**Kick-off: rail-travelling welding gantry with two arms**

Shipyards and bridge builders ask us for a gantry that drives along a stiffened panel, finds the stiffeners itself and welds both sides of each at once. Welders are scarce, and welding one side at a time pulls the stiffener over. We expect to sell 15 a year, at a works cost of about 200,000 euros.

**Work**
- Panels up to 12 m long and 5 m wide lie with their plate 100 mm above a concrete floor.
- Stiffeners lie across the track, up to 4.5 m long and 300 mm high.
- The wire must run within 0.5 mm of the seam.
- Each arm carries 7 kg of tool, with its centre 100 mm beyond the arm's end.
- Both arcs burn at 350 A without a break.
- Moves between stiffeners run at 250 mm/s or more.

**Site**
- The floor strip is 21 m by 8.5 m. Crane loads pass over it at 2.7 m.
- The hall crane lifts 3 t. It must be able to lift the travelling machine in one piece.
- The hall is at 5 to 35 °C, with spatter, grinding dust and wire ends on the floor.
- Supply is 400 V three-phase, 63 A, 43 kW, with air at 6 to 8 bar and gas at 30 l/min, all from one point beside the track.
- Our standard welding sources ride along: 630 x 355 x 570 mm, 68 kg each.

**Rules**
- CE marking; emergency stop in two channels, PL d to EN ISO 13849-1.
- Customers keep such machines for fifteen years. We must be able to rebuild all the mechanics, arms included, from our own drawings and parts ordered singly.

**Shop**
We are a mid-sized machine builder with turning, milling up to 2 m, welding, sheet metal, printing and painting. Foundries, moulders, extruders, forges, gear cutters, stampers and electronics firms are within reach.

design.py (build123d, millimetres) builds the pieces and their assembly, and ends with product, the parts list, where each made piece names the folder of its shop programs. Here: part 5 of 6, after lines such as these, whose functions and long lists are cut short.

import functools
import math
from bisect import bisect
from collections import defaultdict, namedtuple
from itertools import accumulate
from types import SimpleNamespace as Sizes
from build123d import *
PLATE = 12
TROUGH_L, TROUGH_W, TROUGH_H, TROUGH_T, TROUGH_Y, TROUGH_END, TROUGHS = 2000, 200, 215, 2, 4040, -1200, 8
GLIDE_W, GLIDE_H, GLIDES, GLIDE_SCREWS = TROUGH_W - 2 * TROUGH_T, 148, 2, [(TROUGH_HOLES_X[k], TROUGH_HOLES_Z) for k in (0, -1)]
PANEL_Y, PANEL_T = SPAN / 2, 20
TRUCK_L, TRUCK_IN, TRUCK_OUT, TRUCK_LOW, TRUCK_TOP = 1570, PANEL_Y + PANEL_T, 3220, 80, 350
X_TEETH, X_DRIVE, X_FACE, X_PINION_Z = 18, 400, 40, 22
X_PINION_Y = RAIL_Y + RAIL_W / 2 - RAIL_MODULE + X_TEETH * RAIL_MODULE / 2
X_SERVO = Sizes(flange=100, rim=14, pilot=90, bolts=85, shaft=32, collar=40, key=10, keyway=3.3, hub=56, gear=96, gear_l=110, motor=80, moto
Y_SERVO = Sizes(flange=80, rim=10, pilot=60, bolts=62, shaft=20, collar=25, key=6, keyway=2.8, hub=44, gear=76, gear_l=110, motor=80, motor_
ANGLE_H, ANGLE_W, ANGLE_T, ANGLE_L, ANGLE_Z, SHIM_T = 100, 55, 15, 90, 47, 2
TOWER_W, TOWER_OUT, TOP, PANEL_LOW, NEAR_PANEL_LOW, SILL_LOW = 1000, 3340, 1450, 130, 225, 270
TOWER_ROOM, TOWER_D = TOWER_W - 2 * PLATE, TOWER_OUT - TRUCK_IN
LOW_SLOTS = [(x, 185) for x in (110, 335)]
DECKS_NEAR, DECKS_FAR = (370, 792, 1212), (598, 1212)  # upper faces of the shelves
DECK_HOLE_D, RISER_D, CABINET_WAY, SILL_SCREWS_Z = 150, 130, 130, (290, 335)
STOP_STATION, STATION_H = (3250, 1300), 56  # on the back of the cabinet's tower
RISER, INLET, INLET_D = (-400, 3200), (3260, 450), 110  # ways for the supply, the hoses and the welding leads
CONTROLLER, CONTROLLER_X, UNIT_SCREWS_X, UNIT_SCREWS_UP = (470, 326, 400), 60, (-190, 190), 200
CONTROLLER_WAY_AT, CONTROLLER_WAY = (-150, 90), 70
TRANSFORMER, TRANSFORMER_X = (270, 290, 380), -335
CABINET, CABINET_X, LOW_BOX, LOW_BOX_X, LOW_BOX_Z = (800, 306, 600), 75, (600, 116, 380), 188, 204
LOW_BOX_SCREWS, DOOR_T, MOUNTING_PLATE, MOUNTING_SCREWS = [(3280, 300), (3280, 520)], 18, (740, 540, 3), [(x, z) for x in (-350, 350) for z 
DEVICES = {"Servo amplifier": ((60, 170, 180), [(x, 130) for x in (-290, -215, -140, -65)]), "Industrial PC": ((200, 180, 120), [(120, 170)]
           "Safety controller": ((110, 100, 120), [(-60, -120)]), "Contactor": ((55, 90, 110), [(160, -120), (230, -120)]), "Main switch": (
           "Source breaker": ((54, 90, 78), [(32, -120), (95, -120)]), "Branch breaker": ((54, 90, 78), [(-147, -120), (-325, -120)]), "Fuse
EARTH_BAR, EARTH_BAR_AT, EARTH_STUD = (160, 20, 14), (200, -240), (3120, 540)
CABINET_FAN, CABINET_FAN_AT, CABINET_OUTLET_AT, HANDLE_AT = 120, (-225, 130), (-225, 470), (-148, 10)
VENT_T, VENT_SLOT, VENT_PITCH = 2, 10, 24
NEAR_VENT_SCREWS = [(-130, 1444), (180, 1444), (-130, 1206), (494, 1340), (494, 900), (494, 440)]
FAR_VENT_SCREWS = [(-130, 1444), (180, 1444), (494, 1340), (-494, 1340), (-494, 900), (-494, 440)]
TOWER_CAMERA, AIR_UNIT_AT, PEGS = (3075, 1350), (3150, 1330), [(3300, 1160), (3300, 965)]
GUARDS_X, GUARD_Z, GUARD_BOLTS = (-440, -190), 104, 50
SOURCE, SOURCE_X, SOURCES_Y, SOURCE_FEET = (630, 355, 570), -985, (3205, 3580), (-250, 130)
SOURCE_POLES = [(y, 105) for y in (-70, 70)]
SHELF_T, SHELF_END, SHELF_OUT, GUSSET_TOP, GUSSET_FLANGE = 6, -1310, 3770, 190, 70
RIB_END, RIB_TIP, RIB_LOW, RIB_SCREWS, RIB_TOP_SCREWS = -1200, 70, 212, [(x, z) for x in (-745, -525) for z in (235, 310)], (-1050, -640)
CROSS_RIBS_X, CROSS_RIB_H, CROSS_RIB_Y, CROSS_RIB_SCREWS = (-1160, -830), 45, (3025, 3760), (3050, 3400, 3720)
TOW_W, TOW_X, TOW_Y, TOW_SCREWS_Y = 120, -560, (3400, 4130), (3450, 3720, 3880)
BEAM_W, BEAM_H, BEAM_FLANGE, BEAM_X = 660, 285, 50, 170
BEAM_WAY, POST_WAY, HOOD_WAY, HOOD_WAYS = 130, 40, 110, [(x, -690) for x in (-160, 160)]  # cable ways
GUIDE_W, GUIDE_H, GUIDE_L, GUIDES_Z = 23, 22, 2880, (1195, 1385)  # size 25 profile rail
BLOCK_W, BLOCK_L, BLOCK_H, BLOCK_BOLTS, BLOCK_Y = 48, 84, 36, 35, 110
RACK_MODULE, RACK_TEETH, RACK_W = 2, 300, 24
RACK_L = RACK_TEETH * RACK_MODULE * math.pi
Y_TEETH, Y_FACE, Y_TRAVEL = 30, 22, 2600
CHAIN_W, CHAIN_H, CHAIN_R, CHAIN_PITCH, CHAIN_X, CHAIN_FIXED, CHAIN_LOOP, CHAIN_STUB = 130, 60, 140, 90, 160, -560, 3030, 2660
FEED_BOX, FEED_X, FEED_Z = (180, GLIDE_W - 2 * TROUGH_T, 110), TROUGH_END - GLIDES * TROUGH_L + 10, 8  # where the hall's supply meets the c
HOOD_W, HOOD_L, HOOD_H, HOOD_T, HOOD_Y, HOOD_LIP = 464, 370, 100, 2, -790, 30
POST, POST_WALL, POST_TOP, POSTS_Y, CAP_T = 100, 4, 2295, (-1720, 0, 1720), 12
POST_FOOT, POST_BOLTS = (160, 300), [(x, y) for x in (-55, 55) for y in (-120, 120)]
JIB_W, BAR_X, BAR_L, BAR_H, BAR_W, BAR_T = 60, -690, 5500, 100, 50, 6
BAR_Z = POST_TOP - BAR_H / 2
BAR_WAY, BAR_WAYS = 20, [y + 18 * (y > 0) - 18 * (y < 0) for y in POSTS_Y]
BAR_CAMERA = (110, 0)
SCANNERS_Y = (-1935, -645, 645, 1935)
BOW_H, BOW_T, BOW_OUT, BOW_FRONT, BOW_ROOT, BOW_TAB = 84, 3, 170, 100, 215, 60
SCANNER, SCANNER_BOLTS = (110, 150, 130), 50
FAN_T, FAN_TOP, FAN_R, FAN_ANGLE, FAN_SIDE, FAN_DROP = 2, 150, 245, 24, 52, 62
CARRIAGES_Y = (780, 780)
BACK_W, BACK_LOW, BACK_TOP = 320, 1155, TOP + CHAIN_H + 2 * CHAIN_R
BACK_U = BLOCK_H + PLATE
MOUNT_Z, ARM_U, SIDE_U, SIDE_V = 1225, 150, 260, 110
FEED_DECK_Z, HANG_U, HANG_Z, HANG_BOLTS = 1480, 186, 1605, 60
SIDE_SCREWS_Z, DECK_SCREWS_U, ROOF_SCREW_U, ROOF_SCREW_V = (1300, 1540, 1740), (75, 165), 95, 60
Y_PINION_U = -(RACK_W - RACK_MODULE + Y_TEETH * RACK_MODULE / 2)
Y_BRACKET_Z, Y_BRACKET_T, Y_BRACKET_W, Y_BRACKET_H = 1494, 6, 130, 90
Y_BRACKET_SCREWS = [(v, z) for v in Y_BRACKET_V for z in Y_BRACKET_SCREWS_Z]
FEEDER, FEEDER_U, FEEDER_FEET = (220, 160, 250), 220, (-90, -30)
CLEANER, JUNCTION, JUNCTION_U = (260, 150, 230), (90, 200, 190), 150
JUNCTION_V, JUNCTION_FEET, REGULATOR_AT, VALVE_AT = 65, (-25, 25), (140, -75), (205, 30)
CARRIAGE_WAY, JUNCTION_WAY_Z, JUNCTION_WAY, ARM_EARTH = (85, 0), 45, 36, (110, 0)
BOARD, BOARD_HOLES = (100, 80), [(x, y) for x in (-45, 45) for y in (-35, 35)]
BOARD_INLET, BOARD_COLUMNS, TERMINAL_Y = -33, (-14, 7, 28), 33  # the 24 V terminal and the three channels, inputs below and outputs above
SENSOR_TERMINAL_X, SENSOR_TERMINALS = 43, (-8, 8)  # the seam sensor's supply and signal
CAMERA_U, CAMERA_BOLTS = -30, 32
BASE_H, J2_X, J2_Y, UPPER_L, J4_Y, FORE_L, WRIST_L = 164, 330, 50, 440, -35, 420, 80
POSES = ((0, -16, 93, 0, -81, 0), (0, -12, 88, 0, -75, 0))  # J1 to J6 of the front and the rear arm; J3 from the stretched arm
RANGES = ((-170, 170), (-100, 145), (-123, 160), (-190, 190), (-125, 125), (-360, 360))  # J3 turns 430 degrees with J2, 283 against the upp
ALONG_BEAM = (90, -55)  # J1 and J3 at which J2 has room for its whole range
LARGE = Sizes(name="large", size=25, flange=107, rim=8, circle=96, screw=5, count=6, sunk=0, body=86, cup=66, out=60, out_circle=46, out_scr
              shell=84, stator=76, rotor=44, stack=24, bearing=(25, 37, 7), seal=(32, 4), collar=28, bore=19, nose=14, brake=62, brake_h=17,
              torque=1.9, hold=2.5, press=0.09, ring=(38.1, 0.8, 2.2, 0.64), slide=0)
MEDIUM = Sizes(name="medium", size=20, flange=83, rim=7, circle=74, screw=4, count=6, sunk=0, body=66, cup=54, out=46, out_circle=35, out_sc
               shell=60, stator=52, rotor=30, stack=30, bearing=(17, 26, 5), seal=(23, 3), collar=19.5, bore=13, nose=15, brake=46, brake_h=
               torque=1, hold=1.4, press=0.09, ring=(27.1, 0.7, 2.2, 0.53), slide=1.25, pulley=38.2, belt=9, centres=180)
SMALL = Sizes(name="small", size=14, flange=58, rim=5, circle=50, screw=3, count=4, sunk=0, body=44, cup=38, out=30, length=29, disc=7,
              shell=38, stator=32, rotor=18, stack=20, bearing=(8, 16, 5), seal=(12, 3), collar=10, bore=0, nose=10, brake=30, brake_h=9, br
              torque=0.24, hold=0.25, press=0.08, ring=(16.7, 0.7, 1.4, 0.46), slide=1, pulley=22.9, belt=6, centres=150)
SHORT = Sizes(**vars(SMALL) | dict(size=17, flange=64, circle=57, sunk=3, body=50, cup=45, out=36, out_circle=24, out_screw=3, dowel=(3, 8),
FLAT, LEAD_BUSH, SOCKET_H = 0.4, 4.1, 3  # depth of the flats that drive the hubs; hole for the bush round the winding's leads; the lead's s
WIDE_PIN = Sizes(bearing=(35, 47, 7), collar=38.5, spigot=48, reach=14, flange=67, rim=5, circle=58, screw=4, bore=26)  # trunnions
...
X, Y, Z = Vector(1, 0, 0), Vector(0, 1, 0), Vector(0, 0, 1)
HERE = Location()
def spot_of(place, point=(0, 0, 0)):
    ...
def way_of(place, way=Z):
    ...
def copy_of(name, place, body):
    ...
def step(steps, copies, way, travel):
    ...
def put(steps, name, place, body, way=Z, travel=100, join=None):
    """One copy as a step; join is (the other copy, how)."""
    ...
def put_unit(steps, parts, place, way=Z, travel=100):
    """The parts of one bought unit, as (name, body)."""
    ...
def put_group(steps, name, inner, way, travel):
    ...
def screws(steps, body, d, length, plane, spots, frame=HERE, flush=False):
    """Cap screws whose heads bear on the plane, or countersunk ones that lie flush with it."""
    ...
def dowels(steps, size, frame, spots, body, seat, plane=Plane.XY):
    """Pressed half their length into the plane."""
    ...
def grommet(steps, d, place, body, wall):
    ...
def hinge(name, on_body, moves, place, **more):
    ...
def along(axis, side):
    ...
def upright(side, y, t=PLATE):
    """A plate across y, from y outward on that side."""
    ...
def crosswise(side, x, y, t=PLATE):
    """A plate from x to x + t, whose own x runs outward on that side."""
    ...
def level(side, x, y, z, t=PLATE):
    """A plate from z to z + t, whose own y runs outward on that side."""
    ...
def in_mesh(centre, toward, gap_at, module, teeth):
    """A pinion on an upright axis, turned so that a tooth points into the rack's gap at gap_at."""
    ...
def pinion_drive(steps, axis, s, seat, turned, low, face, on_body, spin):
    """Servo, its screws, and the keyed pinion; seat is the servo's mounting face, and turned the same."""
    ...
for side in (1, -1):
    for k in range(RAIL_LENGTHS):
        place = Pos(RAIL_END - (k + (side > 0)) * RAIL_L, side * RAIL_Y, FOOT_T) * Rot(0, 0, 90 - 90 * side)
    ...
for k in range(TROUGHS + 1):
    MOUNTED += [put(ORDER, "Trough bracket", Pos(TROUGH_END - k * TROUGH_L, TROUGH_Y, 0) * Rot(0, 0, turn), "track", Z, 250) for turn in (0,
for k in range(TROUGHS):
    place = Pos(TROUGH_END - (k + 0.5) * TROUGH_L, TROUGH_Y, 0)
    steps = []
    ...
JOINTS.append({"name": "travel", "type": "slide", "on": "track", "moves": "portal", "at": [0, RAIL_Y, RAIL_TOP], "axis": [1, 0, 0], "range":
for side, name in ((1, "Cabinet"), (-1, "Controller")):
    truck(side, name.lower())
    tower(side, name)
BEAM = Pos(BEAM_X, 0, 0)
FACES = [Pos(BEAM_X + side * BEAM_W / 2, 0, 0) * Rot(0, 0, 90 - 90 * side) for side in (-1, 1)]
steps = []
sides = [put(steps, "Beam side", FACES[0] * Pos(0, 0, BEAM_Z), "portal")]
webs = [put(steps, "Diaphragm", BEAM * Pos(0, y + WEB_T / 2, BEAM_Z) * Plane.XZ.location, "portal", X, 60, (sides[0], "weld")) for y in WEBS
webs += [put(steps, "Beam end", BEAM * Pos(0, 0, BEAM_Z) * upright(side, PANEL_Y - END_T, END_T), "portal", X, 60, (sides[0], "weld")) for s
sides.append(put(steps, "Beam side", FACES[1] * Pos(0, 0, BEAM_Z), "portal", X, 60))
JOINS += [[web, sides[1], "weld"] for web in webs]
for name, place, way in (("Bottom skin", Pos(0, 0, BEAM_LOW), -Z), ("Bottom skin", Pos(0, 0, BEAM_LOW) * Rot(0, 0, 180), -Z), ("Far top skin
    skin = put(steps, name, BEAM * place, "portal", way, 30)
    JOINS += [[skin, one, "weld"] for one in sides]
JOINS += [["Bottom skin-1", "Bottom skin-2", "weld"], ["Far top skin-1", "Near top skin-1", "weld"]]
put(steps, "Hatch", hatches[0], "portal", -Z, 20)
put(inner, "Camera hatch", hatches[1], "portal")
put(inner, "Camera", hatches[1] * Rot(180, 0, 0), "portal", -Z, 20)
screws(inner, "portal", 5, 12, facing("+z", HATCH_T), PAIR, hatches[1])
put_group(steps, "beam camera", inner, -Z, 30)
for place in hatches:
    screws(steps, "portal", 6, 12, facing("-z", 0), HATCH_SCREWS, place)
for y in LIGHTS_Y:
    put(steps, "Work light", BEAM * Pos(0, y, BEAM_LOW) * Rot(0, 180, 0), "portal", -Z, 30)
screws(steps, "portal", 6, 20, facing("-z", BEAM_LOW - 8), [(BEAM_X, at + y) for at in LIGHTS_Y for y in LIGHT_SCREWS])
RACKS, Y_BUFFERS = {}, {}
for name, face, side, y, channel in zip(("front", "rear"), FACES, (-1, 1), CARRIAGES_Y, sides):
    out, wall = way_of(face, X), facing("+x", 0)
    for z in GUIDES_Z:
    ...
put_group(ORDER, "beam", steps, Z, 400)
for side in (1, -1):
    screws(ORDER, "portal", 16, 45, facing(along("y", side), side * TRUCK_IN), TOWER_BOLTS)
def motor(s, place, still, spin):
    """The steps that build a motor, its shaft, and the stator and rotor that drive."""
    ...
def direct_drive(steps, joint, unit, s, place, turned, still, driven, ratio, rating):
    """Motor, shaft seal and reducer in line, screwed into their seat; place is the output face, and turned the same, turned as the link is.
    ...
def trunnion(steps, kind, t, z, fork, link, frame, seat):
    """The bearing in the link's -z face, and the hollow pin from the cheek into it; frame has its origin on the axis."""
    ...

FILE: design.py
def belt_drive(steps, joint, unit, gear, s, frame, turned, z, wall, fork, link, ratio, rating):
    """Reducer in the +z cheek with its output face at z, the motor further back along the fork, and the belt between them; frame lies as the fork does, turned as the link, both on the axis."""
    kind, up, back = s.name.capitalize(), way_of(frame), z + gear.length
    spin, feed, wheel_z = f"{joint} rotor", f"{joint} input", back + s.nose
    inner, face = [], facing("-z", z)
    parts = [copy_of(f"{unit} {part}", at * face.location, body) for part, at, body in (("reducer", frame, fork), ("reducer output", turned, link), ("wave generator", frame, feed))]
    step(inner, parts, up, 0)
    dowels(inner, gear.dowel, turned, dowels_of(gear.out_circle), link, parts[1], face)
    big = put(inner, f"{kind} pulley", frame * Pos(0, 0, wheel_z - s.belt - 1) * Rot(180, 0, 0), feed, up, 20, (parts[2], "press"))
    put_group(steps, f"{joint} reducer", inner, up, 70)
    screws(steps, fork, gear.screw, {4: 16, 3: 10}[gear.screw], facing("+z", back - gear.sunk), ring_of(gear.circle, gear.count), frame)
    screws(steps, link, gear.out_screw, {5: 16, 3: 10}[gear.out_screw], face.offset(wall), ring_of(gear.out_circle, gear.count), turned)
    inner, _, shaft, by = motor(s, frame * Pos(-s.centres, 0, back), fork, spin)
    small = put(inner, f"{kind} pulley", frame * Pos(-s.centres, 0, wheel_z), spin, up, 20, (shaft, "press"))
    put_group(steps, f"{joint} motor", inner, up, 90)
    screws(steps, fork, s.screw, 4 * s.screw, facing("+z", back), ring_of(s.circle, s.count, at=(-s.centres, 0)), frame)
    belt = copy_of(f"{kind} belt", frame * Pos(0, 0, wheel_z), fork)
    steps.append({"put": [belt], "in_place": "wound"})
    hinge(feed, fork, feed, frame * Pos(0, 0, back))
    COUPLES.append({"follows": feed, "drive": joint, "ratio": ratio, "between": [parts[2], parts[1]], "unit": True})
    COUPLES.append({"follows": spin, "drive": feed, "between": [small, big], "belt": belt})
    DRIVES.append({"joint": joint, "by": by, "rated": rating[0], "peak": rating[1], "speed": rating[2], "brake": True})


def arm(name, root, pose, carriage):
    j = [f"{name} J{k}" for k in range(1, 7)]
    shoulder, upper, elbow, fore, wrist, tool = links = [f"{name} {link}" for link in ("shoulder", "upper arm", "elbow", "forearm", "wrist", "tool")]
    x_up = facing("+x", 0).location
    f1 = root * Rot(pose[0], 0, 0)
    at2 = f1 * Pos(J2_X, J2_Y, 0)
    f2 = at2 * Rot(0, 0, pose[1])
    at3 = f2 * Pos(UPPER_L, 0, 0)
    f3 = at3 * Rot(0, 0, pose[2])
    at4 = f3 * Pos(0, J4_Y, 0)
    f4 = at4 * Rot(pose[3], 0, 0)
    at5 = f4 * Pos(FORE_L, 0, 0)
    f5 = at5 * Rot(0, 0, pose[4])
    f6 = f5 * Pos(WRIST_L, 0, 0) * Rot(pose[5], 0, 0) * x_up
    FRAMES.update(zip(links, (f1, f2, f3, f4, f5, f6)), **{f"{name} base": root})
    for joint, on_body, moves, place, (low, high), now in zip(j, [carriage, *links], links, (root * Pos(J1_OUT, 0, 0) * x_up, at2, at3, at4 * Pos(J4_OUT, 0, 0) * x_up, at5, f6), RANGES, pose):
        hinge(joint, on_body, moves, place, range=[low - now, high - now])
    JOINTS[-5]["after"] = {j[0]: ALONG_BEAM[0] - pose[0], j[2]: ALONG_BEAM[1] - pose[2]}  # toward the beam, the controller stops J2 short of it

    steps, base = [], root * Plane((0, 0, 0), (0, 0, -1), (1, 0, 0)).location
    dowels(steps, FOOT_DOWEL, base, [(x, 0) for x in FOOT_DOWELS], carriage, put(steps, "Arm base", base, carriage), facing("-z", 0))
    inner, plate = [], base * on(facing("-y", -PLUG_Y), [(0, PLUG_Z)])[0]
    put(inner, "Connector plate", plate, carriage)
    for z in GLANDS_Z:
        put(inner, "Connector", plate * Pos(0, z, PLUG_PLATE[2]), carriage, way_of(plate), 20)
        put(inner, "Connector nut", plate * Pos(0, z, -5), carriage, way_of(plate, -Z), 20)
    put_group(steps, f"{name} connectors", inner, way_of(plate), 30)
    screws(steps, carriage, 4, 10, facing("+z", PLUG_PLATE[2]), PLUG_SCREWS, plate)
    turned = f1 * Pos(J1_OUT, 0, 0) * x_up
    output = direct_drive(steps, j[0], "Large", LARGE, base * Pos(0, 0, J1_OUT), turned, carriage, shoulder, -80, (82, 178, 370))
    dowels(steps, LARGE.dowel, turned, dowels_of(LARGE.out_circle), shoulder, output)
    casing = put(steps, "Shoulder", f1, shoulder, way_of(f1, X), 30)
    screws(steps, shoulder, 6, 20, facing("+x", SHOULDER_FLOOR), ring_of(LARGE.out_circle, LARGE.count), f1)
    put(steps, "Shoulder plug", f1 * facing("+x", SHOULDER_PORT).location, shoulder, way_of(f1, X), 20, (casing, "press"))

    inner, turned, hub = [], at2 * Pos(0, 0, BARREL_Z), at2 * Pos(0, 0, BARREL_Z + WIDE_PIN.reach)
    dowels(steps, DOWEL, hub, dowels_of(HUB.circle), shoulder, casing)
    casing = put(inner, "Upper arm", f2, upper)
    output = direct_drive(inner, j[1], "Large", LARGE, f2 * Pos(0, 0, BARREL_Z), turned, upper, shoulder, 100, (140, 204, 310))
    put_group(steps, upper, inner, way_of(f2, X), 150)
    dowels(steps, LARGE.dowel, turned, dowels_of(LARGE.out_circle), shoulder, output)
    put(steps, "Drive flange", hub, shoulder, way_of(hub), 40)
    screws(steps, shoulder, HUB.screw, 16, facing("+z", HUB.rim), ring_of(HUB.circle, 6), hub)
    screws(steps, shoulder, 6, 20, facing("+z", HUB.web - WIDE_PIN.reach), ring_of(LARGE.out_circle, LARGE.count), hub)
    trunnion(steps, "Wide", WIDE_PIN, BARREL_Z, shoulder, upper, at2, casing)

    casing = put(steps, "Elbow", f3, elbow, way_of(f2, X), 150)
    belt_drive(steps, j[2], "J3", MEDIUM, MEDIUM, at3, f3, J3_OUT, J3_WALL, upper, elbow, -80, (61, 96, 410))
    trunnion(steps, "Wide", WIDE_PIN, ELBOW_Z, upper, elbow, at3, casing)
    turned = f4 * Pos(J4_OUT, 0, 0) * x_up
    output = direct_drive(steps, j[3], "J4", MEDIUM, at4 * Pos(J4_OUT, 0, 0) * x_up, turned, elbow, fore, -50, (39, 73, 550))
    dowels(steps, MEDIUM.dowel, turned, dowels_of(MEDIUM.out_circle), fore, output)
    casing = put(steps, "Forearm", f4, fore, way_of(f4, X), 30)
    screws(steps, fore, 5, 16, facing("+x", FORE_WALL), ring_of(MEDIUM.out_circle, MEDIUM.count), f4)
    put(steps, "Forearm plug", f4 * facing("+x", FORE_CROTCH).location, fore, way_of(f4, X), 20, (casing, "press"))

    casing = put(steps, "Wrist", f5, wrist, way_of(f4, X), 90)
    belt_drive(steps, j[4], "J5", SHORT, SMALL, at5, f5, J5_OUT, J5_WALL, fore, wrist, -80, (14, 29, 545))
    trunnion(steps, "Slim", SLIM_PIN, WRIST_Z, fore, wrist, at5, casing)
    j6_out = J6_SEAT + SMALL.rim + SMALL.length
    output = direct_drive(steps, j[5], "J6", SMALL, f5 * Pos(j6_out, 0, 0) * x_up, f6 * Pos(0, 0, j6_out - WRIST_L), wrist, tool, -50, (9, 23, 1000))
    TOOLS.append({"on": output, "at": spot_of(f6), "payload_kg": 7})

    for piece, frame, link, z, d, rows in (("Belt cover", f2, upper, UPPER_FACE, 4, {12: UPPER_SCREWS}), ("Neck cover", f2, upper, NECK_FACE, 4, {12: NECK_SCREWS}),
                                           ("Forearm cover", f4, fore, FORE_FACE, 3, {10: FORE_SCREWS[:-2], 16: FORE_SCREWS[-2:]})):
        for place in (frame, frame * Rot(180, 0, 0)):
            put(steps, piece, place, link, way_of(place), 30)
            for length, spots in rows.items():
                screws(steps, link, d, length, facing("+z", z + COVER_SEAT), spots, place)
    for piece, frame, link, face, spots in (("Shoulder cover", f1, shoulder, facing("+z", SHOULDER_FACE), SHOULDER_SCREWS), ("Shoulder harness cover", f1, shoulder, facing("-z", -SHOULDER_FACE), SHOULDER_SCREWS),
                                            ("Elbow cover", f3, elbow, facing("-x", ELBOW_BACK), ELBOW_SCREWS)):
        put(steps, piece, frame, link, way_of(frame, face.z_dir), 30)
        screws(steps, link, 4, 12, face.offset(COVER_SEAT), spots, frame)

    ahead = way_of(f6)
    dowels(steps, DOWEL, f6, [(TOOL_CIRCLE / 2, 0)], tool, output)
    put(steps, "Insulator", f6, tool, ahead, 20)
    screws(steps, tool, 5, 16, facing("+z", INSULATOR_H - 6), ring_of(TOOL_CIRCLE, 4), f6)
    put(steps, "Torch plate", f6 * Pos(0, 0, INSULATOR_H), tool, ahead, 20)
    screws(steps, tool, 5, 25, facing("+z", HOLDER_Z), ring_of(INSULATOR_CIRCLE, 4), f6)
    for side in (1, -1):
        face = facing(along("y", side), side * (HOLDER_W / 2 + CHEEK_T))
        put(steps, "Torch cheek", f6 * upright(side, HOLDER_W / 2, CHEEK_T), tool, way_of(f6, Y * side), 20)
        if side > 0:
            put(steps, "Torch", f6 * TORCH_AT, tool, way_of(f6 * TORCH_AT), 150)
            put(steps, "Gas nozzle", f6 * TORCH_AT, tool, way_of(f6 * TORCH_AT), 20)
            put(steps, "Seam sensor", f6 * TORCH_AT, tool, way_of(f6 * TORCH_AT), 90)
        screws(steps, tool, 4, 12, face, HOLDER_SPOTS + TORCH_SPOTS, f6)
    return steps

# ---- Carriages; side turns v so that both have the spool toward the welding sources
for name, face, side, y, pose in zip(("front", "rear"), FACES, (-1, 1), CARRIAGES_Y, POSES):
    car, frame, steps = f"{name} carriage", Pos(0, y, 0) * face, []
    FRAMES[car], out = frame, Vector(way_of(frame, X))
    mine = lambda spots: [(u, side * v) for u, v in spots]
    back = put(steps, "Back plate", frame * crosswise(1, BLOCK_H, 0), car)
    put(steps, "Arm plate", frame * level(side, 0, 0, MOUNT_Z), car, out, 30)
    for v in (1, -1):
        put(steps, "Side plate", frame * upright(v, SIDE_IN), car, out, 30)
    screws(steps, car, 6, 25, facing("-x", BLOCK_H), BACK_SCREWS, frame)
    screws(steps, car, 6, 25, facing("-z", MOUNT_Z), SOLE_SCREWS, frame)
    put(steps, "Camera tongue", frame * Pos(0, 0, BACK_LOW - TONGUE_T), car, -Z, 20)
    screws(steps, car, 6, 20, facing("-z", BACK_LOW - TONGUE_T), TONGUE_SCREWS, frame)
    put(steps, "Camera", frame * on(facing("-z", BACK_LOW - TONGUE_T), [(CAMERA_U, 0)])[0], car, -Z, 20)
    screws(steps, car, 5, 16, facing("+z", BACK_LOW), pair_at((CAMERA_U, 0)), frame)
    put_group(ORDER, car, steps, out, 250)
    screws(ORDER, car, 6, 20, facing("+x", BACK_U), BLOCK_SCREWS, frame)
    JOINTS.append({"name": f"{name} cross", "type": "slide", "on": "portal", "moves": car, "at": spot_of(frame, (GUIDE_H, 0, GUIDES_Z[1])), "axis": [0, 1, 0], "range": [-Y_TRAVEL - y, Y_TRAVEL - y]})
    STOPS += [{"joint": f"{name} cross", "at": end * Y_TRAVEL - y, "between": [back, Y_BUFFERS[name, end]]} for end in (-1, 1)]

    steps, spin = [], f"{name} pinion"
    put(steps, "Drive bracket", frame * Pos(0, 0, Y_BRACKET_Z), car)
    seat = frame * Pos(Y_PINION_U, 0, Y_BRACKET_Z + Y_BRACKET_T)
    case, shaft, pinion = pinion_drive(steps, "Cross", Y_SERVO, seat, in_mesh(tuple(seat.position), out, (0, RACK_L / 2, 0), RACK_MODULE, Y_TEETH), TOP + 2, Y_FACE, car, spin)
    COUPLES.append({"follows": spin, "drive": f"{name} cross", "ratio": -side * 360 / (math.pi * RACK_MODULE * Y_TEETH), "between": [pinion, RACKS[name]]})
    DRIVES.append({"joint": f"{name} cross", "by": [case, shaft], "rated": 700, "peak": 2000, "speed": 500, "brake": True})
    put_group(ORDER, f"{name} cross drive", steps, Z, 360)
    put(ORDER, "Drive shim", frame * crosswise(1, BLOCK_H - SHIM_T, 0, SHIM_T), car, Z, 300)
    screws(ORDER, car, 6, 20, facing("+x", BACK_U), Y_BRACKET_SCREWS, frame)

    GROUPS.append({"group": f"{name} arm", "steps": arm(name, frame * Plane((ARM_U, 0, MOUNT_Z), (0, 0, -1), (0, 1, 0)).location, pose, car)})
    ORDER.append({"put": [f"@{name} arm"], "path": [list(Z * -14), list(Z * -14 + out * 700)]})  # lifted onto its dowels
    screws(ORDER, car, 10, 30, facing("+z", MOUNT_Z + PLATE), square_of(FOOT_BOLTS, (ARM_U, 0)), frame)
    screws(ORDER, car, 6, 10, facing("+z", MOUNT_Z + PLATE), [ARM_EARTH], frame)  # the arm's earth screw
    put(ORDER, "Shut-off valve", frame * Pos(*mine([VALVE_AT])[0], MOUNT_Z + PLATE), car, Z, 20)
    put(ORDER, "Spool case", frame * on(facing(along("y", side), side * SIDE_OUT), [(HANG_U, HANG_Z)])[0], car, Y, 30)
    put_unit(ORDER, [("Torch cleaner", car), ("Cleaner head", car)], frame * Pos(HANG_U, -side * (SIDE_OUT + CLEANER[1] / 2), HANG_Z), -Y, 30)
    for v in (1, -1):
        screws(ORDER, car, 6, 20, facing(along("y", -v), v * SIDE_IN), HANG_SCREWS, frame)
    steps = []
    put(steps, "Feeder deck", frame * Pos(0, 0, FEED_DECK_Z - PLATE), car)
    put(steps, "Wire feeder", frame * Pos(FEEDER_U, 0, FEED_DECK_Z), car, Z, 20)
    screws(steps, car, 6, 20, facing("-z", FEED_DECK_Z - PLATE), [(FEEDER_U + u, 0) for u in FEEDER_FEET], frame)
    put_group(ORDER, f"{name} feeder", steps, out, 320)
    for v in (1, -1):
        screws(ORDER, car, 6, 25, facing(along("y", v), v * SIDE_OUT), [(u, FEED_DECK_Z - PLATE / 2) for u in DECK_SCREWS_U], frame)

    ORDER.append({"put": [copy_of("Beam chain", Pos(BEAM_X + side * CHAIN_X, 0, TOP) * Rot(0, 0, 90), "portal")], "in_place": "threaded"})
    screws(ORDER, "portal", 6, 20, facing("+z", TOP + 8), [(BEAM_X + x, v) for x, v in CHAIN_SCREWS if x * side > 0])
    steps, roof = [], BACK_TOP + PLATE
    put(steps, "Roof plate", frame * level(side, 0, 0, BACK_TOP), car)
    put(steps, "Chain end", frame * Pos(CHAIN_U, 0, BACK_TOP), car, -Z, 20)
    screws(steps, car, 6, 20, facing("+z", roof), [(CHAIN_U + u, 0) for u in CHAIN_BOLTS], frame)
    box = frame * Pos(JUNCTION_U, side * JUNCTION_V, roof)
    shell = put(steps, "Junction box", box, car, Z, 20)
    grommet(steps, JUNCTION_WAY, box * on(facing("-x", -JUNCTION[0] / 2), [(0, JUNCTION_WAY_Z)])[0], car, shell)
    screws(steps, car, 6, 20, facing("-z", -PLATE), [(0, v) for v in JUNCTION_FEET], box)
    board = FRAMES[f"{name} valve board"] = box * on(facing("+x", 13 - JUNCTION[0] / 2), [(0, JUNCTION[2] / 2)])[0]
    put(steps, "Valve board", board, car, out, 90)
    screws(steps, car, 3, 8, facing("+z", 1.6), BOARD_HOLES, board)
    lid = box * facing("+x", JUNCTION[0] / 2 - 6).location
    put(steps, "Junction lid", lid, car, out, 20)
    screws(steps, car, 4, 16, facing("+z", 6), LID_SCREWS, lid)
    put_group(ORDER, f"{name} roof", steps, Z, 50)
    screws(ORDER, car, 6, 25, facing("+z", roof), ROOF_SCREWS, frame)
    place = frame * Pos(*mine([REGULATOR_AT])[0], roof) * Rot(0, 0, 90 * side)
    put(ORDER, "Gas regulator", place, car, Z, 30)
    put(ORDER, "Nut M10", place * facing("-z", -PLATE).location, car, -Z, 15)
put(ORDER, "Hood", BEAM * Pos(0, HOOD_Y, TOP), "portal", Z, 120)
screws(ORDER, "portal", 6, 12, facing("+z", TOP + HOOD_T), HOOD_SCREWS, BEAM)

# ---- Scanner frame: MAG-welded and painted
steps = []
bar = put(steps, "Scanner bar", BAR := Pos(BAR_X, 0, BAR_Z) * Rot(0, 0, 180), "portal")
for y in POSTS_Y:
    jib = put(steps, "Jib", Pos(BAR_X, y, BAR_Z), "portal", X, 30, (bar, "weld"))
    post = put(steps, "Post", Pos(BEAM_X, y, POST_LOW), "portal", X, 30, (jib, "weld"))
    put(steps, "Post foot", Pos(BEAM_X, y, TOP), "portal", -Z, 30, (post, "weld"))
    cap = put(steps, "Post cap", Pos(BEAM_X, y, POST_TOP), "portal", Z, 30, (post, "weld"))
    if y == 0:
        put(steps, "Mast", Pos(0, 0, POST_TOP + CAP_T) * crosswise(1, BEAM_X + 28, 0, CAP_T), "portal", Z, 30, (cap, "weld"))
for k, y in enumerate(POSTS_Y, 1):
    inside, outside = (on(facing("+x", BEAM_X + x), [(y, BAR_Z)])[0] for x in (POST_WALL - POST / 2, POST / 2))
    grommet(steps, BAR_WAY, inside, "portal", f"Post-{k}")
    put(steps, "Post plug", outside, "portal", X, 10, (f"Post-{k}", "press"))
step(steps, [copy_of("Beacon", Pos(BEAM_X, y, POST_TOP + CAP_T), "portal") for y in POSTS_Y if y], Z, 20)
put(steps, "Bar camera", BAR * on(facing("+x", BAR_T), [BAR_CAMERA])[0], "portal", -X, 60)
screws(steps, "portal", 5, 16, facing("-x", 0), pair_at(BAR_CAMERA), BAR)
for place in on(facing("+x", BAR_T), [(y, 0) for y in BAR_WAYS]):
    grommet(steps, BAR_WAY, BAR * place, "portal", bar)
for y in SCANNERS_Y:
    inner, bow = [], BAR * Pos(BAR_T, y, 0)
    head = bow * Pos(BOW_OUT - BOW_T - SCANNER[0] / 2, 0, 0)
    put(inner, "Scanner", head, "portal")
    for place in (head, head * Rot(0, 0, 180)):
        guard = place * on(facing("+x", SCANNER[0] / 2), [(0, -FAN_DROP)])[0]
        put(inner, "Scanner guard", guard, "portal", way_of(guard), 70)
        screws(inner, "portal", 6, 12, facing("+z", FAN_T), [(-SCANNER_BOLTS, 0), (SCANNER_BOLTS, 0)], guard)
    put(inner, "Scanner bow", bow, "portal", -X, 180)
    screws(inner, "portal", 6, 12, facing("+x", BOW_OUT), [(-SCANNER_BOLTS, 0), (SCANNER_BOLTS, 0)], bow)
    put_group(steps, f"scanner {len(PLACES['Scanner'])}", inner, -X, 70)
    screws(steps, "portal", 6, 10, facing("+x", BOW_T), [(v, 0) for v in BOW_SCREWS], bow)
put_group(ORDER, "scanner frame", steps, Z, 900)
screws(ORDER, "portal", 10, 30, facing("+z", POST_LOW), [(x, at + y) for at in POSTS_Y for x, y in POST_BOLTS], BEAM)

# ---- Controllers, cabinet and welding sources
for z in DECKS_NEAR[:2]:
    place = Pos(CONTROLLER_X, -TRUCK_IN, z)
    parts = [copy_of(piece, place, "portal") for piece in ("Controller", "Controller fan", "Controller panel", "Controller boards")]
    parts.append(copy_of("Stop button", place * on(facing("-y", -CONTROLLER[1] - 3), [(SWITCHES_AT[0] + 4, SWITCHES_AT[1])])[0], "portal"))
    step(ORDER, parts, -Y, 350)
    grommet(ORDER, CONTROLLER_WAY, place * on(facing("+x", CONTROLLER[0] / 2), [CONTROLLER_WAY_AT])[0], "portal", parts[0])
    put(ORDER, "Transformer", Pos(TRANSFORMER_X, -TRUCK_IN, z), "portal", -Y, 350)
screws(ORDER, "portal", 6, 30, facing("+y", -PANEL_Y), CONTROLLER_SCREWS + TRANSFORMER_SCREWS)
CABINET_AT = Pos(CABINET_X, TRUCK_IN, DECKS_FAR[0]) * Rot(0, 0, 180)
shell = put_unit(ORDER, [(piece, "portal") for piece in ("Cabinet", "Cabinet fan", "Cabinet outlet")], CABINET_AT, Y, 350)[0]
screws(ORDER, "portal", 6, 30, facing("-y", PANEL_Y), CABINET_SCREWS)
for name, z, up in zip(("Floor entry", "Roof entry"), ENTRIES, (1, -1)):
    put(ORDER, name, on(facing(along("z", up), z + 2 * up), [(X_DRIVE, X_PINION_Y)])[0], "portal", Z * up, 15, (shell, "press"))
steps, PLATE_AT = [], CABINET_AT * on(facing("-y", -PLATE_OFF), [(0, CABINET[2] / 2)])[0]
front = facing("+z", MOUNTING_PLATE[2])
put(steps, "Mounting plate", PLATE_AT, "portal")
for name, (_, spots) in DEVICES.items():
    step(steps, [copy_of(name, PLATE_AT * place, "portal") for place in on(front, spots)], Y, 20)
    screws(steps, "portal", 5, 12, facing("-z", 0), [s for spot in spots for s in device_screws(spot)], PLATE_AT)
put(steps, "Earth bar", PLATE_AT * on(front, [EARTH_BAR_AT])[0], "portal", Y, 20)
screws(steps, "portal", 5, 12, facing("-z", 0), EARTH_SCREWS, PLATE_AT)
put_group(ORDER, "cabinet plate", steps, Y, 330)
screws(ORDER, "portal", 6, 12, front, MOUNTING_SCREWS, PLATE_AT)
for side in (1, -1):
    door = CABINET_AT * on(facing("-y", -CABINET[1]), [(side * CABINET[0] / 4, CABINET[2] / 2)])[0] * Rot(0, 0, 90 - 90 * side)
    put_unit(ORDER, [(piece, "portal") for piece in ("Cabinet door", "Door handle")[:1 + (side > 0)]], door, Y, 40)
    screws(ORDER, "portal", 6, 20, facing("+z", DOOR_T - 6), [(x, z - CABINET[2] / 2) for x, z in DOOR_LOCKS], door)
put(ORDER, "Terminal box", Pos(LOW_BOX_X, TRUCK_OUT, LOW_BOX_Z) * Rot(0, 0, 180), "portal", Y, 150)
screws(ORDER, "portal", 6, 20, facing("+x", TOWER_W / 2), LOW_BOX_SCREWS)
for side, name, spots in ((1, "Cabinet", FAR_VENT_SCREWS), (-1, "Controller", NEAR_VENT_SCREWS)):
    put(ORDER, f"{name} vent panel", upright(side, TOWER_OUT, VENT_T), "portal", Y * side, 50)
    screws(ORDER, "portal", 5, 12, facing(along("y", side), side * (TOWER_OUT + VENT_T)), spots)
steps = []
rib = put(steps, "Shelf rib", upright(1, TRUCK_OUT), "portal")
put(steps, "Tow rib", crosswise(1, TOW_X - PLATE / 2, 0), "portal", Y, 30, (rib, "weld"))
put_group(ORDER, "shelf ribs", steps, Y, 30)
screws(ORDER, "portal", 10, 25, facing("+y", TRUCK_OUT + PLATE), RIB_SCREWS)
step(ORDER, [copy_of("Cross rib", crosswise(1, x - PLATE / 2, 0), "portal") for x in CROSS_RIBS_X], Z, 60)
put(ORDER, "Tow arm", Pos(TOW_X, 0, TRUCK_TOP - PLATE), "portal", Z, 50)
screws(ORDER, "portal", 6, 25, facing("+z", TRUCK_TOP), TOW_SCREWS[-1:])
put(ORDER, "Source shelf", upright(1, PANEL_Y, SHELF_T), "portal", -X, 400)
screws(ORDER, "portal", 8, 20, facing("-x", -TOWER_W / 2 - SHELF_T), GUSSET_SCREWS)
screws(ORDER, "portal", 6, 20, facing("+z", SHELF_Z), SHELF_SCREWS)
screws(ORDER, "portal", 6, 35, facing("+z", SHELF_Z), TOW_SCREWS[:-1])
for y in SOURCES_Y:
    put_unit(ORDER, [(piece, "portal") for piece in ("Welding source", "Source frame", "Source controls", "Source terminals")], Pos(SOURCE_X, y, SHELF_Z), Z, 300)
screws(ORDER, "portal", 8, 20, facing("-z", TRUCK_TOP), SOURCE_SCREWS)
ORDER.append({"put": [copy_of("Floor chain", Pos(0, TROUGH_Y, 0), "track")], "in_place": "threaded"})
JOINS += [["Floor chain-1", under, "rests"] for under in (*(f"Trough side-{2 * (GLIDES + 1) + k}" for k in (1, 2)), *(f"Glide shelf-{k + 1}" for k in range(GLIDES)))]
ORDER.append({"put": [copy_of("Tow links", Pos(0, TROUGH_Y, 0), "portal")], "path": [[420, 0, 0], [420, 250, 0]]})
screws(ORDER, "portal", 6, 20, facing("+z", TRUCK_TOP), [(TOW_X, TROUGH_Y + y) for y in CHAIN_BOLTS])


# ================================================================ Cables and hoses
# 400 V 3-phase 63 A, from a lockable isolator in the hall: feed box, floor chain, main switch. Two contactors in series feed the two source breakers (32 A) and the amplifiers' branch breaker (16 A).
# The other branch breaker (16 A) is ahead of the contactors, and feeds the two transformers and the power supply.
# With both arcs burning it takes 54 A: 2 x 19 for the sources, 5 for the arms, 10 for the servos on the worst phase, and 1 for the 24 V.
# 230 V, phase to neutral, 4 x 5 A: a servo amplifier each for the two travel and the two cross servos, 18 A peak, with brake output; one hybrid cable takes power, brake and encoder.
# 200 V, 2 x 3 kVA transformers: the arm controllers, whose six-axis amplifiers feed J1 to J6 (600, 600, 300, 300, 100, 100 W), their 24 V brakes and 5 V encoders by the two base connectors.
# Each amplifier guards its motor against overload, by the current that it has given.
# 24 V 20 A, power supply and fuse module, 14 A in all: PC, safety controller, fan, scanners, cameras, lamps, lights, air unit and, through each carriage's valve board, gas valve, cleaner and seam sensor.
# The seam sensor's signal goes back over the valve board and the carriage's control cable to the PC's inputs.
# Welding current, 350 A an arc without a break and 450 A for short, and no more than 700 A for both: from each source by 95 mm2 to its wire feeder, and from there to the torch.
# The return goes through the floor chain to the work. A lead of its own takes 42 V and signals from source to feeder.
# Air, 6 to 8 bar: a hose of 13 bore to the air unit, and one of 9 to each carriage's shut-off valve and cleaner. Gas, 30 l/min: a hose of 5 bore to each regulator, and by the feeder to the torch.
# Earth: a green and yellow conductor from the feed box to the earth bar, and from there to the studs of enclosure, doors, tower and both arms.
# Every power and motor lead has an earth core; on an arm's motor it ends under a screw in the end shield.
# Stop: the safety scanners, the stop station, and the controllers' buttons over the safety network, open both channels of the safety controller. Its own outputs take the torque off the four amplifiers,
# and drop the air and the contactors, whose mirror contacts it watches; the arm controllers cut their own amplifiers; arcs go out and brakes fall in. The arm controllers also stop all axes when a torch meets something.
# Cables that run together are drawn as one: the supply is five single cores of 16 mm2, each return three of 35 mm2, and a data lead has its 24 V cores from the fuse module
# Ties, clamps, and the edge strip in the wide cable ways aren't drawn
CABLES = []
POWER, EARTH, SERVO_LEAD, DATA, GAS, AIR = "black rubber", "green and yellow rubber", "#d9731a rubber", "#55585c rubber", "#2a2c30 rubber", "#2f5fa8 plastic"


def leg(body, *points, frame=HERE, r=0):
    """Corners of a cable's way on one body; r is their radius, if it is more than the cable's own."""
    return [(body, Vector(spot_of(frame, p)), r) for p in points]


def cable(d, finish, *legs):
    way, through = [corner for one in legs for corner in one], []
    for k, (body, here, r) in enumerate(way):
        arms = [way[i][1] - here for i in (k - 1, k + 1) if 0 <= i < len(way)]
        if len(arms) == 1:
            spots = [(here, arms[0] * (-1 if k else 1))]
        else:
            turn = math.radians(180 - arms[0].get_angle(arms[1]))
            room = [arm.length * (0.95 if r and i in (0, len(way) - 1) else 0.49) for arm, i in zip(arms, (k - 1, k + 1))]
            back = min(max(r, 3.5 * d) * math.tan(turn / 2), *room)
            spots = [(here + arms[0].normalized() * back, -arms[0]), (here + arms[1].normalized() * back, arms[1])] if back > 1 else [(here, arms[1])]
        through += [[body, [round(v, 1) for v in spot], [round(v, 3) for v in heading.normalized()]] for spot, heading in spots]
    CABLES.append({"d": d, "finish": finish, "through": through})
    for (_, a, _), (_, b, _) in zip(way, way[1:]):
        for z in ENTRIES:
            if min(a.Z, b.Z) < z < max(a.Z, b.Z) and math.dist((a.X, a.Y), SHAFT) < CABINET_WAY / 2:
                ENTRIES[z].append((a.X - SHAFT[0], a.Y - SHAFT[1], d))


def terminal(name, k=0, up=1, shift=0):
    """A point on the top or the underside of a device in the cabinet."""
    (_, h, _), spots = DEVICES[name]
    return Vector(spot_of(PLATE_AT, (spots[k][0] + shift, spots[k][1] + up * h / 2, 60)))


def from_board(body, board, x, up):
    """Out of a terminal at the board's upper or lower edge, and forward."""
    return leg(body, (x, up * (TERMINAL_Y + 5), 4.5), (x, up * 60, 4.5), (x, up * 60, 45), frame=board)


def from_board_side(body, board, y):
    return leg(body, (SENSOR_TERMINAL_X + 5, y, 4.5), (68, y, 4.5), (68, y, 45), frame=board)


LANES = iter(ring_of(104, 16) + ring_of(66, 10) + ring_of(28, 4))  # places side by side in the ways through beam and towers
SHAFT, CABINET_LOW, CABINET_TOP = (X_DRIVE, X_PINION_Y), DECKS_FAR[0], DECKS_FAR[0] + CABINET[2]


def from_cabinet(start, lane):
    a, b = lane
    x, y, z = SHAFT[0] + a, SHAFT[1] + b, CABINET_TOP - 36
    return leg("portal", start, (start.X, start.Y, z), (x, y, z), (x, y, BEAM_Z + b), (BEAM_X + a, y, BEAM_Z + b))


def up_riser(lane):
    a, b = lane
    x, y = RISER[0] + 0.7 * a, RISER[1] + b
    return leg("portal", (x, y, INLET[1] + 90), (x, y, BEAM_Z + b), (BEAM_X + a, y, BEAM_Z + b))


def to_controllers(lane, z):
    a, b = lane
    x, y = SHAFT[0] + a, b - SHAFT[1]
    return leg("portal", (BEAM_X + a, y, BEAM_Z + b), (x, y, BEAM_Z + b), (x, y, z))


def into_controller(lane, deck):
    y, z = CONTROLLER_WAY_AT[0] - TRUCK_IN + 0.45 * lane[1], deck + CONTROLLER_WAY_AT[1] + 0.45 * lane[0]
    return to_controllers(lane, z + 90) + leg("portal", (CONTROLLER_X + CONTROLLER[0] / 2 + 50, y, z), (CONTROLLER_X + 200, y, z), (CONTROLLER_X + 160, y + 60, z))


def through_inlet(y, z, x=-590):
    return leg("portal", (x, INLET[0] + y, INLET[1] + z), (-440, INLET[0] + y, INLET[1] + z))


def floor_chain(y, z):
    """From the feed box to the tower's inlet; y is the place in the chain, z that in the inlet."""
    across = lambda run: [(x, TROUGH_Y + y, height) for x, height in run]
    return (leg("track", *across([(FEED_X, LOWER_RUN_Z), *FLOOR_RUN[1:-1], (TOW_RUN[0][0] - 200, UPPER_RUN_Z)]), r=GLIDE_H / 2)
            + leg("portal", *across(TOW_RUN), (TOW_X + 170, TROUGH_Y + y, TOW_Z), (TOW_X + 170, SHELF_OUT + 100, INLET[1] + z), (-590, SHELF_OUT - 60, INLET[1] + z), r=70))


def from_pole(source_y, pole, z, y):
    """From a source's welding socket, down before the shelf and round to its outer edge."""
    at, high = source_y + SOURCE_POLES[pole][0], SHELF_Z + SOURCE_POLES[pole][1]
    front = SOURCE_X - SOURCE[0] / 2 - 26
    return leg("portal", (front, at, high), (front - 90, at, high), (front - 90, at, z), (front - 90, y, z), r=75)


def beam_chain(name, side, lane, x, toward):
    """Out of the beam, through the chain, and up to just under the carriage's roof; toward is the end of the beam that the cable comes from."""
    (a, b), car, at, way_y = lane, f"{name} carriage", BEAM_X + side * CHAIN_X + x, HOOD_WAYS[0][1]
    y, high = FRAMES[car].position.Y, TOP + BEAM_RUN[-1][1]
    return (leg("portal", (BEAM_X + a, way_y + toward * 130, BEAM_Z + b), (at, way_y, BEAM_Z + b), (at, way_y, TOP + CHAIN_H / 2)) + leg("portal", *((at, v, TOP + z) for v, z in BEAM_RUN[1:]), r=CHAIN_R)
            + leg(car, (at, y + 40, high), (at, y - 72, high)))


def over_roof(name, side, x, lane, z):
    """Up through the roof's slot, over the back plate, and down between the side plates."""
    car, (u, v), high = f"{name} carriage", lane, BACK_TOP + PLATE + 45
    return leg(car, (CHAIN_U + side * x, -72 * side, high), (CARRIAGE_WAY[0] + u, v, high), (CARRIAGE_WAY[0] + u, v, z), frame=FRAMES[car])


def harness(name, motors):
    """A loose bundle of ETFE wires a motor, with no jacket, as in arms of this size: four cores of 0.75, 0.5 or 0.35 mm2, a brake pair and a screened encoder quad.
    It goes through the hollow shafts of J1 and J4 and the trunnions of J2, J3 and J5 with its contacts crimped on; these are then pushed into the plug for the encoder's socket."""
    car, base = f"{name} carriage", FRAMES[f"{name} base"]
    shoulder, upper, elbow, fore, wrist = (f"{name} {link}" for link in ("shoulder", "upper arm", "elbow", "forearm", "wrist"))
    low, over, past_j2 = PLUG_Z + GLANDS_Z[0], -UPPER_FACE - 4, [(0, 0, -53), (36, 0, -53), (56, 0, -36), (90, 0, -26)]
    ways = [(car, base, [(low, 12 - PLUG_PLATE[2] - PLUG_Y, 0), (low, -85, 0), (low - 12, -50, 0), (low - 12, 0, 0), (J1_SEAT, 0, 0)], [(low, 12 - PLUG_PLATE[2] - PLUG_Y, 0), (low, -60, 0)]),
            (shoulder, FRAMES[shoulder], [(SHOULDER_FLOOR + 19, 0, 0), (SHOULDER_FLOOR + 19, 0, -62), (228, 12, -89), (280, 35, -SHOULDER_FACE - 8), (J2_X, J2_Y, -SHOULDER_FACE - 8)], []),
            (upper, FRAMES[upper], [*past_j2, (NECK_COVER[1] + 20, 0, -25), (J3_MOTOR[0], 0, over + 12), (UPPER_L - 70, 0, over), (UPPER_L, 0, over)], past_j2[:1], [*past_j2, (J3_MOTOR[0] - 18, 0, -25)]),
            (elbow, FRAMES[elbow], [(0, 0, -30), (-36, -10, -14), (-36, J4_Y, 0), (J4_SEAT, J4_Y, 0)], [(0, 0, -30), (-30, -8, -14)]),
            (fore, FRAMES[fore], [(FORE_SEAM - 20, 0, 0), (J5_MOTOR[0], 0, -28), (FORE_CROTCH - 10, 0, -FORE_FACE - 5), (FORE_L, 0, -FORE_FACE - 6)], [(FORE_SEAM - 20, 0, 0), (J5_MOTOR[0] - 40, 0, -22)]),
            (wrist, FRAMES[wrist], [], [(2, 2, -17), (-11, 2, -14.5)])]
    lanes = ((0, -7), (0, 5), (4.5, 1.5), (-4.5, 1.5), (2.1, -2), (-2.1, -2))
    for (last, branch), d, (a, b), (s, place, link) in zip(((0, 3), (2, 3), (2, 4), (3, 3), (4, 3), (5, 3)), (5, 5, 4.5, 4.5, 4, 4), lanes, motors):
        legs = [leg(way[0], *way[branch if k == last else 2], frame=way[1] * Pos(a if k else b, b, a)) for k, way in enumerate(ways[:last + 1])]
        at = stations(s)
        behind, plug, winding = (leg(link, (s.brake_circle / 2, 0, -z), frame=place) for z in (at.end + 9, at.end + SOCKET_H, at.stator + s.stack))
        cable(d, POWER, *legs, behind, plug)
        cable(2.5, POWER, plug, winding)
        x, v = ring_of(s.brake_circle, 3)[0]
        cable(1.5, EARTH, leg(link, (s.brake_circle / 2, 5, -at.end - s.brake_screw / 2), (x, v, -at.end - s.brake_screw / 2), frame=place))
    high = PLUG_Z + GLANDS_Z[1]
    cable(6, DATA, leg(car, (high, 12 - PLUG_PLATE[2] - PLUG_Y, 0), (high, -95, 0), (low - 6, -68, 0), (low - 12, -50, 0), frame=base, r=20))  # the encoders' quads leave the bundles for the second connector


def torch_lead(name, d, finish, y, start, end):
    """In a loop outside the arm, and into the holder along the torch; end is in the torch's frame."""
    car, links = f"{name} carriage", [f"{name} {link}" for link in ("upper arm", "elbow", "forearm", "tool")]
    ways = ([(240, -135, y)], [(-80, -150, y)], [(150, -85, y)], [spot_of(TORCH_AT, spot) for spot in ((0, y, 2 * TORCH_BACK), *end)])
    cable(d, finish, start, leg(car, (470, y, 1150), frame=FRAMES[car], r=90), *(leg(link, *way, frame=FRAMES[link], r=150) for link, way in zip(links, ways)))


def jumper(d, start, end, duct=-15):
    """From one device to another, by the duct between the two rows or by the one under them."""
    z = PLATE_AT.position.Z + duct
    cable(d, POWER if d > 4 else DATA, leg("portal", start, (start.X, start.Y, z), (end.X, end.Y, z), end))


def down_shaft(start, x, y, z):
    """Out through the cabinet's floor, toward the tower's inlet; from the upper row, in front of the lower one."""
    x, y, low = SHAFT[0] + x, SHAFT[1] + y, SHAFT_LOW + 25
    drop = [start - Z * 45, (start.X, 3200, start.Z - 45), (start.X, 3200, low)] if start.Z > PLATE_AT.position.Z else [(start.X, start.Y, low)]
    return leg("portal", start, *drop, (x, y, low), (x, y, z), (-250, y + 25, z))


def earth_bar(x):
    """A wire's last stretch, onto the bar."""
    return leg("portal", *((EARTH_BAR_AT[0] + x, EARTH_BAR_AT[1], MOUNTING_PLATE[2] + EARTH_BAR[2] + z) for z in (70, 0)), frame=PLATE_AT)


MAIN_IN, SHAFT_LOW, LOW_DUCT = terminal("Main switch", up=-1), CABINET_LOW + 45, -205
cable(22, POWER, floor_chain(-14, -20), through_inlet(-20, -20), leg("portal", (-250, 3150, 430), (SHAFT[0] - 200, SHAFT[1] - 30, 470), (SHAFT[0], SHAFT[1] - 30, 470), (SHAFT[0], SHAFT[1] - 30, SHAFT_LOW + 35),
                                                                     (MAIN_IN.X, MAIN_IN.Y, SHAFT_LOW + 35), MAIN_IN))
cable(7, DATA, floor_chain(6, -36), through_inlet(0, -36), leg("portal", (-250, 3170, 450), (LOW_BOX_X, 3170, INLET[1]), (LOW_BOX_X, TRUCK_OUT + 25, INLET[1]), (LOW_BOX_X, TRUCK_OUT + 25, LOW_BOX_Z + 180)))
cable(7, DATA, leg("portal", (LOW_BOX_X + 15, TRUCK_OUT + 25, LOW_BOX_Z + 180), (LOW_BOX_X + 15, TRUCK_OUT + 25, INLET[1] + 15), (LOW_BOX_X + 15, 3170, INLET[1] + 15)),
      down_shaft(terminal("Industrial PC", up=-1, shift=-85), 0, 48, INLET[1] + 15)[-2::-1])
cable(9, EARTH, floor_chain(20, 0), through_inlet(-38, 0), leg("portal", (-250, 3130, 510), (SHAFT[0] + 30, SHAFT[1] - 15, 510), (SHAFT[0] + 30, SHAFT[1] - 15, SHAFT_LOW + 15)), earth_bar(-50))
y, z = EARTH_STUD
cable(6, EARTH, earth_bar(-30)[::-1], leg("portal", (SHAFT[0] + 45, SHAFT[1], SHAFT_LOW + 15), (SHAFT[0] + 45, SHAFT[1], z), (-400, y, z), (6 - TOWER_ROOM / 2, y, z)))

cable(4, EARTH, earth_bar(-10)[::-1], leg("portal", (*CABINET_STUD, 60), (*CABINET_STUD, 2 + STUD_H), frame=CABINET_AT))
for x, door in zip((30, 10), PLACES["Cabinet door"]):
    cable(4, EARTH, earth_bar(x)[::-1], leg("portal", (x, 30 - CABINET[1], 70), frame=CABINET_AT), leg("portal", (*DOOR_STUD, -45), (*DOOR_STUD, -STUD_H), frame=door))
AIR_AT = (-TOWER_W / 2 - 30, AIR_UNIT_AT[0] + 75, AIR_UNIT_AT[1])
cable(19, AIR, floor_chain(66, 40), leg("portal", (-550, 3350, 520), (-550, 3350, AIR_AT[2] + 5), (AIR_AT[0], AIR_AT[1] + 30, AIR_AT[2] + 5), (*AIR_AT[:2], AIR_AT[2] + 5)))
jumper(14, terminal("Main switch"), terminal("Contactor", 1))
jumper(14, terminal("Contactor", 1, -1), terminal("Contactor", 0, -1), LOW_DUCT)
jumper(8, terminal("Main switch", shift=20), terminal("Branch breaker", 1, shift=15), 5)
jumper(8, terminal("Contactor", 0, shift=15), terminal("Branch breaker", 0, shift=15), -5)
jumper(7, terminal("Branch breaker", 1), terminal("Power supply", up=-1), 15)
jumper(6, terminal("Power supply", up=-1, shift=-20), terminal("Fuse module", up=-1, shift=10), 25)
for k in range(2):
    jumper(12, terminal("Contactor", 0, shift=-15 * k), terminal("Source breaker", k), -22 - 13 * k)
    jumper(3, terminal("Contactor", k, -1, 20), terminal("Safety controller", up=-1, shift=45 + 5 * k), LOW_DUCT + 15)  # mirror contacts
    jumper(3, terminal("Contactor", k, shift=23), terminal("Safety controller", shift=38 + 8 * k), -55)  # coil
for k in range(4):
    jumper(7, terminal("Branch breaker", 0, shift=-5 * k), terminal("Servo amplifier", k, -1), -25 + 8 * k)
    jumper(4, terminal("Industrial PC", up=-1, shift=-20 - 10 * k), terminal("Servo amplifier", k, -1, -18), 30)
    jumper(4, terminal("Safety controller", shift=-45 + 9 * k), terminal("Servo amplifier", k, -1, 24), -40 + 4 * k)  # safe torque off, two channels
jumper(4, terminal("Fuse module", up=-1, shift=4), terminal("Industrial PC", up=-1), 34)
jumper(4, terminal("Fuse module", up=-1, shift=-2), terminal("Safety controller"), -45)
jumper(4, terminal("Safety controller", shift=25), terminal("Industrial PC", up=-1, shift=20), -50)
y, z = CABINET_FAN_AT
cable(3, DATA, leg("portal", start := terminal("Fuse module", shift=-10), start + Z * 60), leg("portal", (-350, y, CABINET[2] - 50), (385, y, CABINET[2] - 50), (385, y, z), (CABINET[0] / 2, y, z), frame=CABINET_AT))
start, (y, z) = terminal("Safety controller", shift=12), STOP_STATION
cable(5, DATA, leg("portal", start, start + Z * 45, (start.X, 3260, start.Z + 45)), from_cabinet(Vector(start.X, 3260, 1000), (0, 7))[:3],
      leg("portal", (SHAFT[0], SHAFT[1] + 7, z), (SHAFT[0] + 40, y, z), (TOWER_W / 2, y, z)))
valve_z = AIR_AT[2] + 24
cable(5, DATA, down_shaft(terminal("Safety controller", up=-1, shift=-10), -30, 30, 490), through_inlet(14, -30, AIR_AT[0])[::-1],
      leg("portal", (AIR_AT[0], 3312, 560), (AIR_AT[0], 3312, valve_z), (AIR_AT[0], AIR_AT[1], valve_z)))
for k, x in enumerate(GUARDS_X):
    end, (slot_x, slot_z), y = terminal("Safety controller", up=-1, shift=15 + 15 * k), LOW_SLOTS[0], SHAFT[1] - 53
    cable(6, DATA, leg("portal", (x, PANEL_Y - 12, GUARD_Z + 22), (x, PANEL_Y - 12, slot_z - 8 * k), (slot_x, PANEL_Y - 12, slot_z - 8 * k), (slot_x, y, slot_z - 8 * k), (SHAFT[0] + 8 * k, y, slot_z - 8 * k),
                       (SHAFT[0] + 8 * k, y, SHAFT_LOW + 20), (end.X, end.Y, SHAFT_LOW + 20), end))
SERVO_TOP, start = DRIVE_TOP + X_SERVO.rim + X_SERVO.gear_l + X_SERVO.motor_l + X_SERVO.encoder, terminal("Servo amplifier", 0, -1, 15)
cable(10, SERVO_LEAD, leg("portal", start, start - Z * 50, (SHAFT[0], SHAFT[1] + 20, start.Z - 120), (SHAFT[0], SHAFT[1] + 20, SERVO_TOP)))
lane = next(LANES)
cable(10, SERVO_LEAD, from_cabinet(terminal("Servo amplifier", 1), lane), to_controllers(lane, SERVO_TOP + 130), leg("controller drive", (SHAFT[0], -SHAFT[1], SERVO_TOP + 50), (SHAFT[0], -SHAFT[1], SERVO_TOP)))
lane, start = next(LANES), terminal("Branch breaker", 1, shift=-15)
cable(10, POWER, leg("portal", start, start + Z * 45, (start.X, 3280, start.Z + 45)), from_cabinet(Vector(start.X, 3280, 1000), lane),
      leg("portal", (BEAM_X + lane[0], -RISER[1], BEAM_Z + lane[1]), (RISER[0], -RISER[1], BEAM_Z + lane[1]), (RISER[0], -RISER[1], DECKS_NEAR[1] + TRANSFORMER[2])))
cable(10, POWER, leg("portal", (RISER[0], -RISER[1], DECKS_NEAR[1]), (RISER[0], -RISER[1], DECKS_NEAR[0] + TRANSFORMER[2])))
